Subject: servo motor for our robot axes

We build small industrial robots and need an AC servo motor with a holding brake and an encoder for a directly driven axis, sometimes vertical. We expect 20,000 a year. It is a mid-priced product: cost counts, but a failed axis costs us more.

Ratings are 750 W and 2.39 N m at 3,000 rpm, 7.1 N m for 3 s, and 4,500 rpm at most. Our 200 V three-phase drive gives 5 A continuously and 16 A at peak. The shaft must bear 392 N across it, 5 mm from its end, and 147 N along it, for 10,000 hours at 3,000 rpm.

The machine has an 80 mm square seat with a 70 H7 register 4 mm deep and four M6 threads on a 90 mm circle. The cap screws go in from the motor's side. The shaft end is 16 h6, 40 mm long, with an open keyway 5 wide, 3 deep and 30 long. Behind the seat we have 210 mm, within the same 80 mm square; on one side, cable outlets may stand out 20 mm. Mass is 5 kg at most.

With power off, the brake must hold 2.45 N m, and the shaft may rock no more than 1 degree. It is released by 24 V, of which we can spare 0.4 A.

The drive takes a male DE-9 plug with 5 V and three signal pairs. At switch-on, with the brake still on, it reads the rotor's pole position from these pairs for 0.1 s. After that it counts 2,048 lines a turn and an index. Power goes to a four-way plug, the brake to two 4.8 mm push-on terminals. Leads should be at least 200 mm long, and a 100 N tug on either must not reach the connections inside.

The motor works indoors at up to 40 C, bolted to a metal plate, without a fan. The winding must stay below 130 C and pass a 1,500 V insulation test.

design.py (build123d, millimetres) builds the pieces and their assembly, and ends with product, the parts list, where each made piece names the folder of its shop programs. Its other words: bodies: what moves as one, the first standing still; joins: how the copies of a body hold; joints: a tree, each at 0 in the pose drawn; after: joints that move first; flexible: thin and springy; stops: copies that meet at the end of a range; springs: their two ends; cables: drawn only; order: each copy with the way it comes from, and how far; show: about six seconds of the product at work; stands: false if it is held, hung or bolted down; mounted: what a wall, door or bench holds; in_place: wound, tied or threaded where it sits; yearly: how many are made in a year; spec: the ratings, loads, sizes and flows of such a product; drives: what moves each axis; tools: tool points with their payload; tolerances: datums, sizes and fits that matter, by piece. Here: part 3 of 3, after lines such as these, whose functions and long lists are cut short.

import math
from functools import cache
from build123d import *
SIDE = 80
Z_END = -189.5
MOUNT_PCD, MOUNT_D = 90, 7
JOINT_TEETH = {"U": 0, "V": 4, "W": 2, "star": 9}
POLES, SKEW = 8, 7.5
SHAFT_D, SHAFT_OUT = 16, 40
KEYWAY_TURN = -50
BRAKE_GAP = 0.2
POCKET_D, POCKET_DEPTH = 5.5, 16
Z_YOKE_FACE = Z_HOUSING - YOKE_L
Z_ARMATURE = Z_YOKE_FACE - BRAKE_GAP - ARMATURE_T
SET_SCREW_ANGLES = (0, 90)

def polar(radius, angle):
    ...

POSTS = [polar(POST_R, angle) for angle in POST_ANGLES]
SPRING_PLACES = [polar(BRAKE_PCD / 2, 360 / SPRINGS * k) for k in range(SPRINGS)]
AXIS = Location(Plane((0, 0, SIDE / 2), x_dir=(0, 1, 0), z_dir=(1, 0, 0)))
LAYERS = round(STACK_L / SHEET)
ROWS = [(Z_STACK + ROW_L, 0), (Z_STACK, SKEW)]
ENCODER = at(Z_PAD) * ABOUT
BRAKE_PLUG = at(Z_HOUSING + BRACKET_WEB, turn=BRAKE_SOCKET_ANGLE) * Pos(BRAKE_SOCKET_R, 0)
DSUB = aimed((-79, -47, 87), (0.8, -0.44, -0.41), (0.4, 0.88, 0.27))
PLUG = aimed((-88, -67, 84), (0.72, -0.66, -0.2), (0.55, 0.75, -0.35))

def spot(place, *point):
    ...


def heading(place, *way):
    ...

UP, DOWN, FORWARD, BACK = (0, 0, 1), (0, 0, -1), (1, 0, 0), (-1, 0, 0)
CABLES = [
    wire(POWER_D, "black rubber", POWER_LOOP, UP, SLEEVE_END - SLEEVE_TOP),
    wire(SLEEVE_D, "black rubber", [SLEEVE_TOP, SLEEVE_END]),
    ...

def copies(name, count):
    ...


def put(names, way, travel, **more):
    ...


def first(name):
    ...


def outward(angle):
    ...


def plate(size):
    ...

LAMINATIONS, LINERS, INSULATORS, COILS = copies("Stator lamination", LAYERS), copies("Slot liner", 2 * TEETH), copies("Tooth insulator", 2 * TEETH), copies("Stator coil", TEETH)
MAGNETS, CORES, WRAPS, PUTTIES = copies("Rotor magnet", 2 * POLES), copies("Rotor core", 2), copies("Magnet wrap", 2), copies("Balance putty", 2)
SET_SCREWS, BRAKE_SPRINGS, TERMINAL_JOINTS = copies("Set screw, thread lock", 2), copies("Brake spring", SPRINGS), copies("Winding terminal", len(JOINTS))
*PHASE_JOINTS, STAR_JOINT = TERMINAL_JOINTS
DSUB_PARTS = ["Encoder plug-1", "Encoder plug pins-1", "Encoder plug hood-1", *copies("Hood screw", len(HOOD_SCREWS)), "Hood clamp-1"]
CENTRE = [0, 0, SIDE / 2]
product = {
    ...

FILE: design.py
    "joins": [
        *[[a, b, "glue"] for a, b in zip(LAMINATIONS, LAMINATIONS[1:])],  # bonding varnish
        *[[name, "Frame-1", "press"] for name in LAMINATIONS],  # shrunk in
        *[[COILS[k // 2], name, "tie"] for k, name in enumerate(INSULATORS)],
        *[[name, LAMINATIONS[LAYERS // 2], "glue"] for name in LINERS],  # the impregnating varnish bonds them to the whole stack
        *[[name, COILS[tooth], "glue"] for name, tooth in zip(TERMINAL_JOINTS, JOINT_TEETH.values())],  # the same varnish
        *[[name, "Shaft-1", "press"] for name in (*CORES, "Front bearing inner ring-1", "Rear bearing inner ring-1")],
        *[[name, CORES[k // POLES], "glue"] for k, name in enumerate(MAGNETS)],
        *[[name, core_name, "glue"] for pair in (WRAPS, PUTTIES) for name, core_name in zip(pair, CORES)],
        ["Bearing circlip-1", "Shaft-1", "snap"],
        ["Hub circlip-1", "Shaft-1", "snap"],
        ["Brake coil-1", "Brake yoke-1", "glue"],  # potted
        ["Lead sleeve-1", "Rear bracket-1", "glue"],  # sealant
        ["Brake socket-1", "Rear bracket-1", "glue"],
        ["Brake plug-1", "Brake socket-1", "press"],
        ["Shaft seal-1", "Encoder base-1", "press"],
        ["Signal socket-1", "Encoder board-1", "solder"],
        ["Signal plug-1", "Signal socket-1", "press"],
        ["Board socket-1", "Encoder board-1", "solder"],
        ["Board plug-1", "Board socket-1", "press"],  # held by its contacts and a latch that is not drawn
        ["Cable bush-1", "Power outlet-1", "press"],
        ["Rating label-1", "Frame-1", "glue"],
        ["Serial label-1", "Frame-1", "glue"],
        ["Encoder label-1", "Encoder cover-1", "glue"],
    ],
    "joints": [
        {"name": "brake release", "type": "slide", "on": "housing", "moves": "armature", "at": [Z_ARMATURE, 0, SIDE / 2], "axis": FORWARD, "range": [0, BRAKE_GAP]},  # the coil pulls 315 N at least, against 275 N of springs
        {"name": "shaft", "type": "hinge", "on": "housing", "moves": "rotor", "at": CENTRE, "axis": FORWARD, "after": {"brake release": BRAKE_GAP}},
    ],
    "stops": [{"joint": "brake release", "at": 0, "between": ["Brake armature-1", "Friction disc-1"]}, {"joint": "brake release", "at": BRAKE_GAP, "between": ["Brake armature-1", "Brake yoke-1"]}],
    "springs": [{"copy": name, "from": ["housing", plate(spot(AXIS, *place, Z_YOKE_FACE + POCKET_DEPTH))], "to": ["armature", plate(spot(AXIS, *place, Z_YOKE_FACE - BRAKE_GAP))]} for name, place in zip(BRAKE_SPRINGS, SPRING_PLACES)],
    "drives": [{"joint": "shaft", "by": [COILS[0], MAGNETS[0]], "rated": 2.39, "peak": 7.1, "speed": 4500 * 6, "brake": True}],
    "tools": [{"on": "Shaft-1", "at": [SHAFT_OUT, 0, SIDE / 2], "payload_kg": 40}],
    "cables": CABLES,
    "order": [
        {"group": "stator", "steps": [
            first(LAMINATIONS[0]), *[put(name, FORWARD, 5) for name in LAMINATIONS[1:]],
            put(LINERS[0::2], FORWARD, 70), put(LINERS[1::2], FORWARD, 70), put(INSULATORS[0::2], FORWARD, 10), put(INSULATORS[1::2], BACK, 10),
            {"put": COILS, "in_place": "wound"},  # with the stack opened at its hinges and the liners' flaps still open
            put(STAR_JOINT, BACK, 10)]},
        {"group": "rotor", "steps": [
            first("Shaft-1"), put(CORES[0], BACK, 155), put(CORES[1], BACK, 125),
            *[put(name, outward(ROWS[k // POLES][1] + 360 / POLES * k), 10) for k, name in enumerate(MAGNETS)],
            *[{"put": [name], "in_place": "wound"} for name in WRAPS], put(PUTTIES[0], FORWARD, 5), put(PUTTIES[1], BACK, 5),
            put("Bearing retainer-1", FORWARD, 60), put(["Front bearing inner ring-1", "Front bearing outer ring-1"], FORWARD, 60), put("Bearing circlip-1", FORWARD, 45),
            put(["Rear bearing inner ring-1", "Rear bearing outer ring-1"], BACK, 85), put("Key-1", outward(90 + KEYWAY_TURN), 6),
            put("Front flange-1", FORWARD, 65), put(copies("Retainer screw, thread lock", 4), BACK, 15), put("Flange O-ring-1", BACK, 165)]},
        {"group": "magnet", "steps": [first("Brake yoke-1"), put("Brake coil-1", BACK, 25)]},
        {"group": "bracket", "steps": [  # the brake is built and tried here, while its leads can still be threaded; a mandrel centres the disc
            first("Rear bracket-1"), put("Lead sleeve-1", BACK, 12), put("Housing O-ring-1", FORWARD, 12), put("Housing O-ring-2", BACK, 8), put("Bearing O-ring-1", FORWARD, 12),
            put("@magnet", BACK, 10), put(BRAKE_SPRINGS, BACK, 20), put(copies("Brake collar", 3), BACK, 12), put("Brake armature-1", BACK, 12),
            put("Friction disc-1", BACK, 8), put("Brake end plate-1", BACK, 5), put(copies("Brake screw, thread lock", 3), BACK, 50),
            put("Brake socket-1", FORWARD, 12), put("Brake plug-1", heading(BRAKE_PLUG, 0, 1, 0), 5),
            put("Earth lug-1", FORWARD, 12), put("Earth washer-1", FORWARD, 12), put("Earth screw-1", FORWARD, 15), put("Wave washer-1", FORWARD, 15)]},
        {"group": "base", "steps": [first("Encoder base-1"), put("Housing O-ring-3", FORWARD, 8), put("Shaft seal-1", BACK, 8)]},
        {"group": "board", "steps": [first("Encoder board-1"), put(["Board socket-1", "Signal socket-1"], BACK, 5)]},
        {"group": "outlet", "steps": [first("Power outlet-1"), put("Cable bush-1", DOWN, 18), put("Cable ferrule-1", DOWN, 14), put("Outlet gasket-1", DOWN, 10)]},  # on the finished lead
        # The cores are led in and crimped to the winding while the frame is open behind. Earth lug and brake plug go on with the bracket lying beside it.
        # The bracket closes before the rotor is in, so the wires are seen and laid aside through the stator's bore.
        first("Frame-1"), put("@stator", FORWARD, 85), put("@outlet", UP, 12), put(PHASE_JOINTS, BACK, 15), put("@bracket", BACK, 20), put(copies("Outlet screw, thread lock", 2), UP, 15),
        put("@rotor", FORWARD, 185), put(copies("Through-bolt, thread lock", 4), BACK, 105),
        put("Brake hub-1", BACK, 40), put("Hub circlip-1", BACK, 28),  # with the brake released: the hub finds the key first, and then the disc's square
        put("Brake housing-1", BACK, 72), put("@base", BACK, 30), put(copies("Housing screw, thread lock", 4), BACK, 60),
        # With the brake released and direct current from U to V, the encoder's hub is turned to the edge of its U track and locked
        put(["Encoder case-1", "Encoder hub-1"], BACK, 20), put(copies("Encoder screw, thread lock", 2), BACK, 20),
        *[put(name, heading(ENCODER, *polar(1, angle), 0), 6) for name, angle in zip(SET_SCREWS, SET_SCREW_ANGLES)],
        put(copies("Board post, thread lock", len(POSTS)), BACK, 10), put("Encoder outlet-1", BACK, 12), put("Cable clamp-1", BACK, 10), put(copies("Clamp screw, thread lock", 2), BACK, 20),
        put("@board", BACK, 8), put(copies("Board screw, thread lock", len(POSTS)), BACK, 12), put("Board plug-1", UP, 6), put("Signal plug-1", DOWN, 6),
        # Liquid sealant closes the cover's rim; it is not drawn
        put("Encoder cover-1", BACK, 32), put(copies("Cover screw, thread lock", 4), BACK, 32),
        put(["Rating label-1", "Serial label-1", "Encoder label-1"], UP, 5),
        put(DSUB_PARTS, heading(DSUB, 0, 1, 0), 20), put(["Power plug-1", *copies("Power contact", 4)], heading(PLUG, 0, 0, 1), 20), put(copies("Brake terminal", 2), (0, -1, 0), 15),
    ],
    "show": [{"move": {"brake release": BRAKE_GAP}, "seconds": 0.5}, {"move": {"shaft": 90}, "seconds": 0.8}, {"move": {"shaft": 1080}, "seconds": 2.2, "steady": True}, {"move": {"shaft": 0}, "seconds": 2}, {"move": {"brake release": 0}, "seconds": 0.5}],
    "stands": False,
    "mounted": ["Front flange-1"],
    "spec": {"grams": 4300, "volts": 200, "watts": 750, "rpm": 4500, "ambient": 85, "size": [SHAFT_OUT - Z_END, None, None], "mates": [["Front flange-1", f"PCD {MOUNT_PCD}"]],
             "loads": [{"on": "Shaft-1", "newtons": 392, "way": DOWN, "at": [SHAFT_OUT - 5, 0, SIDE / 2]}, {"on": "Shaft-1", "newtons": 147, "way": BACK, "at": [SHAFT_OUT, 0, SIDE / 2]}, {"joint": "shaft", "newton_metres": 7.1}]},
}
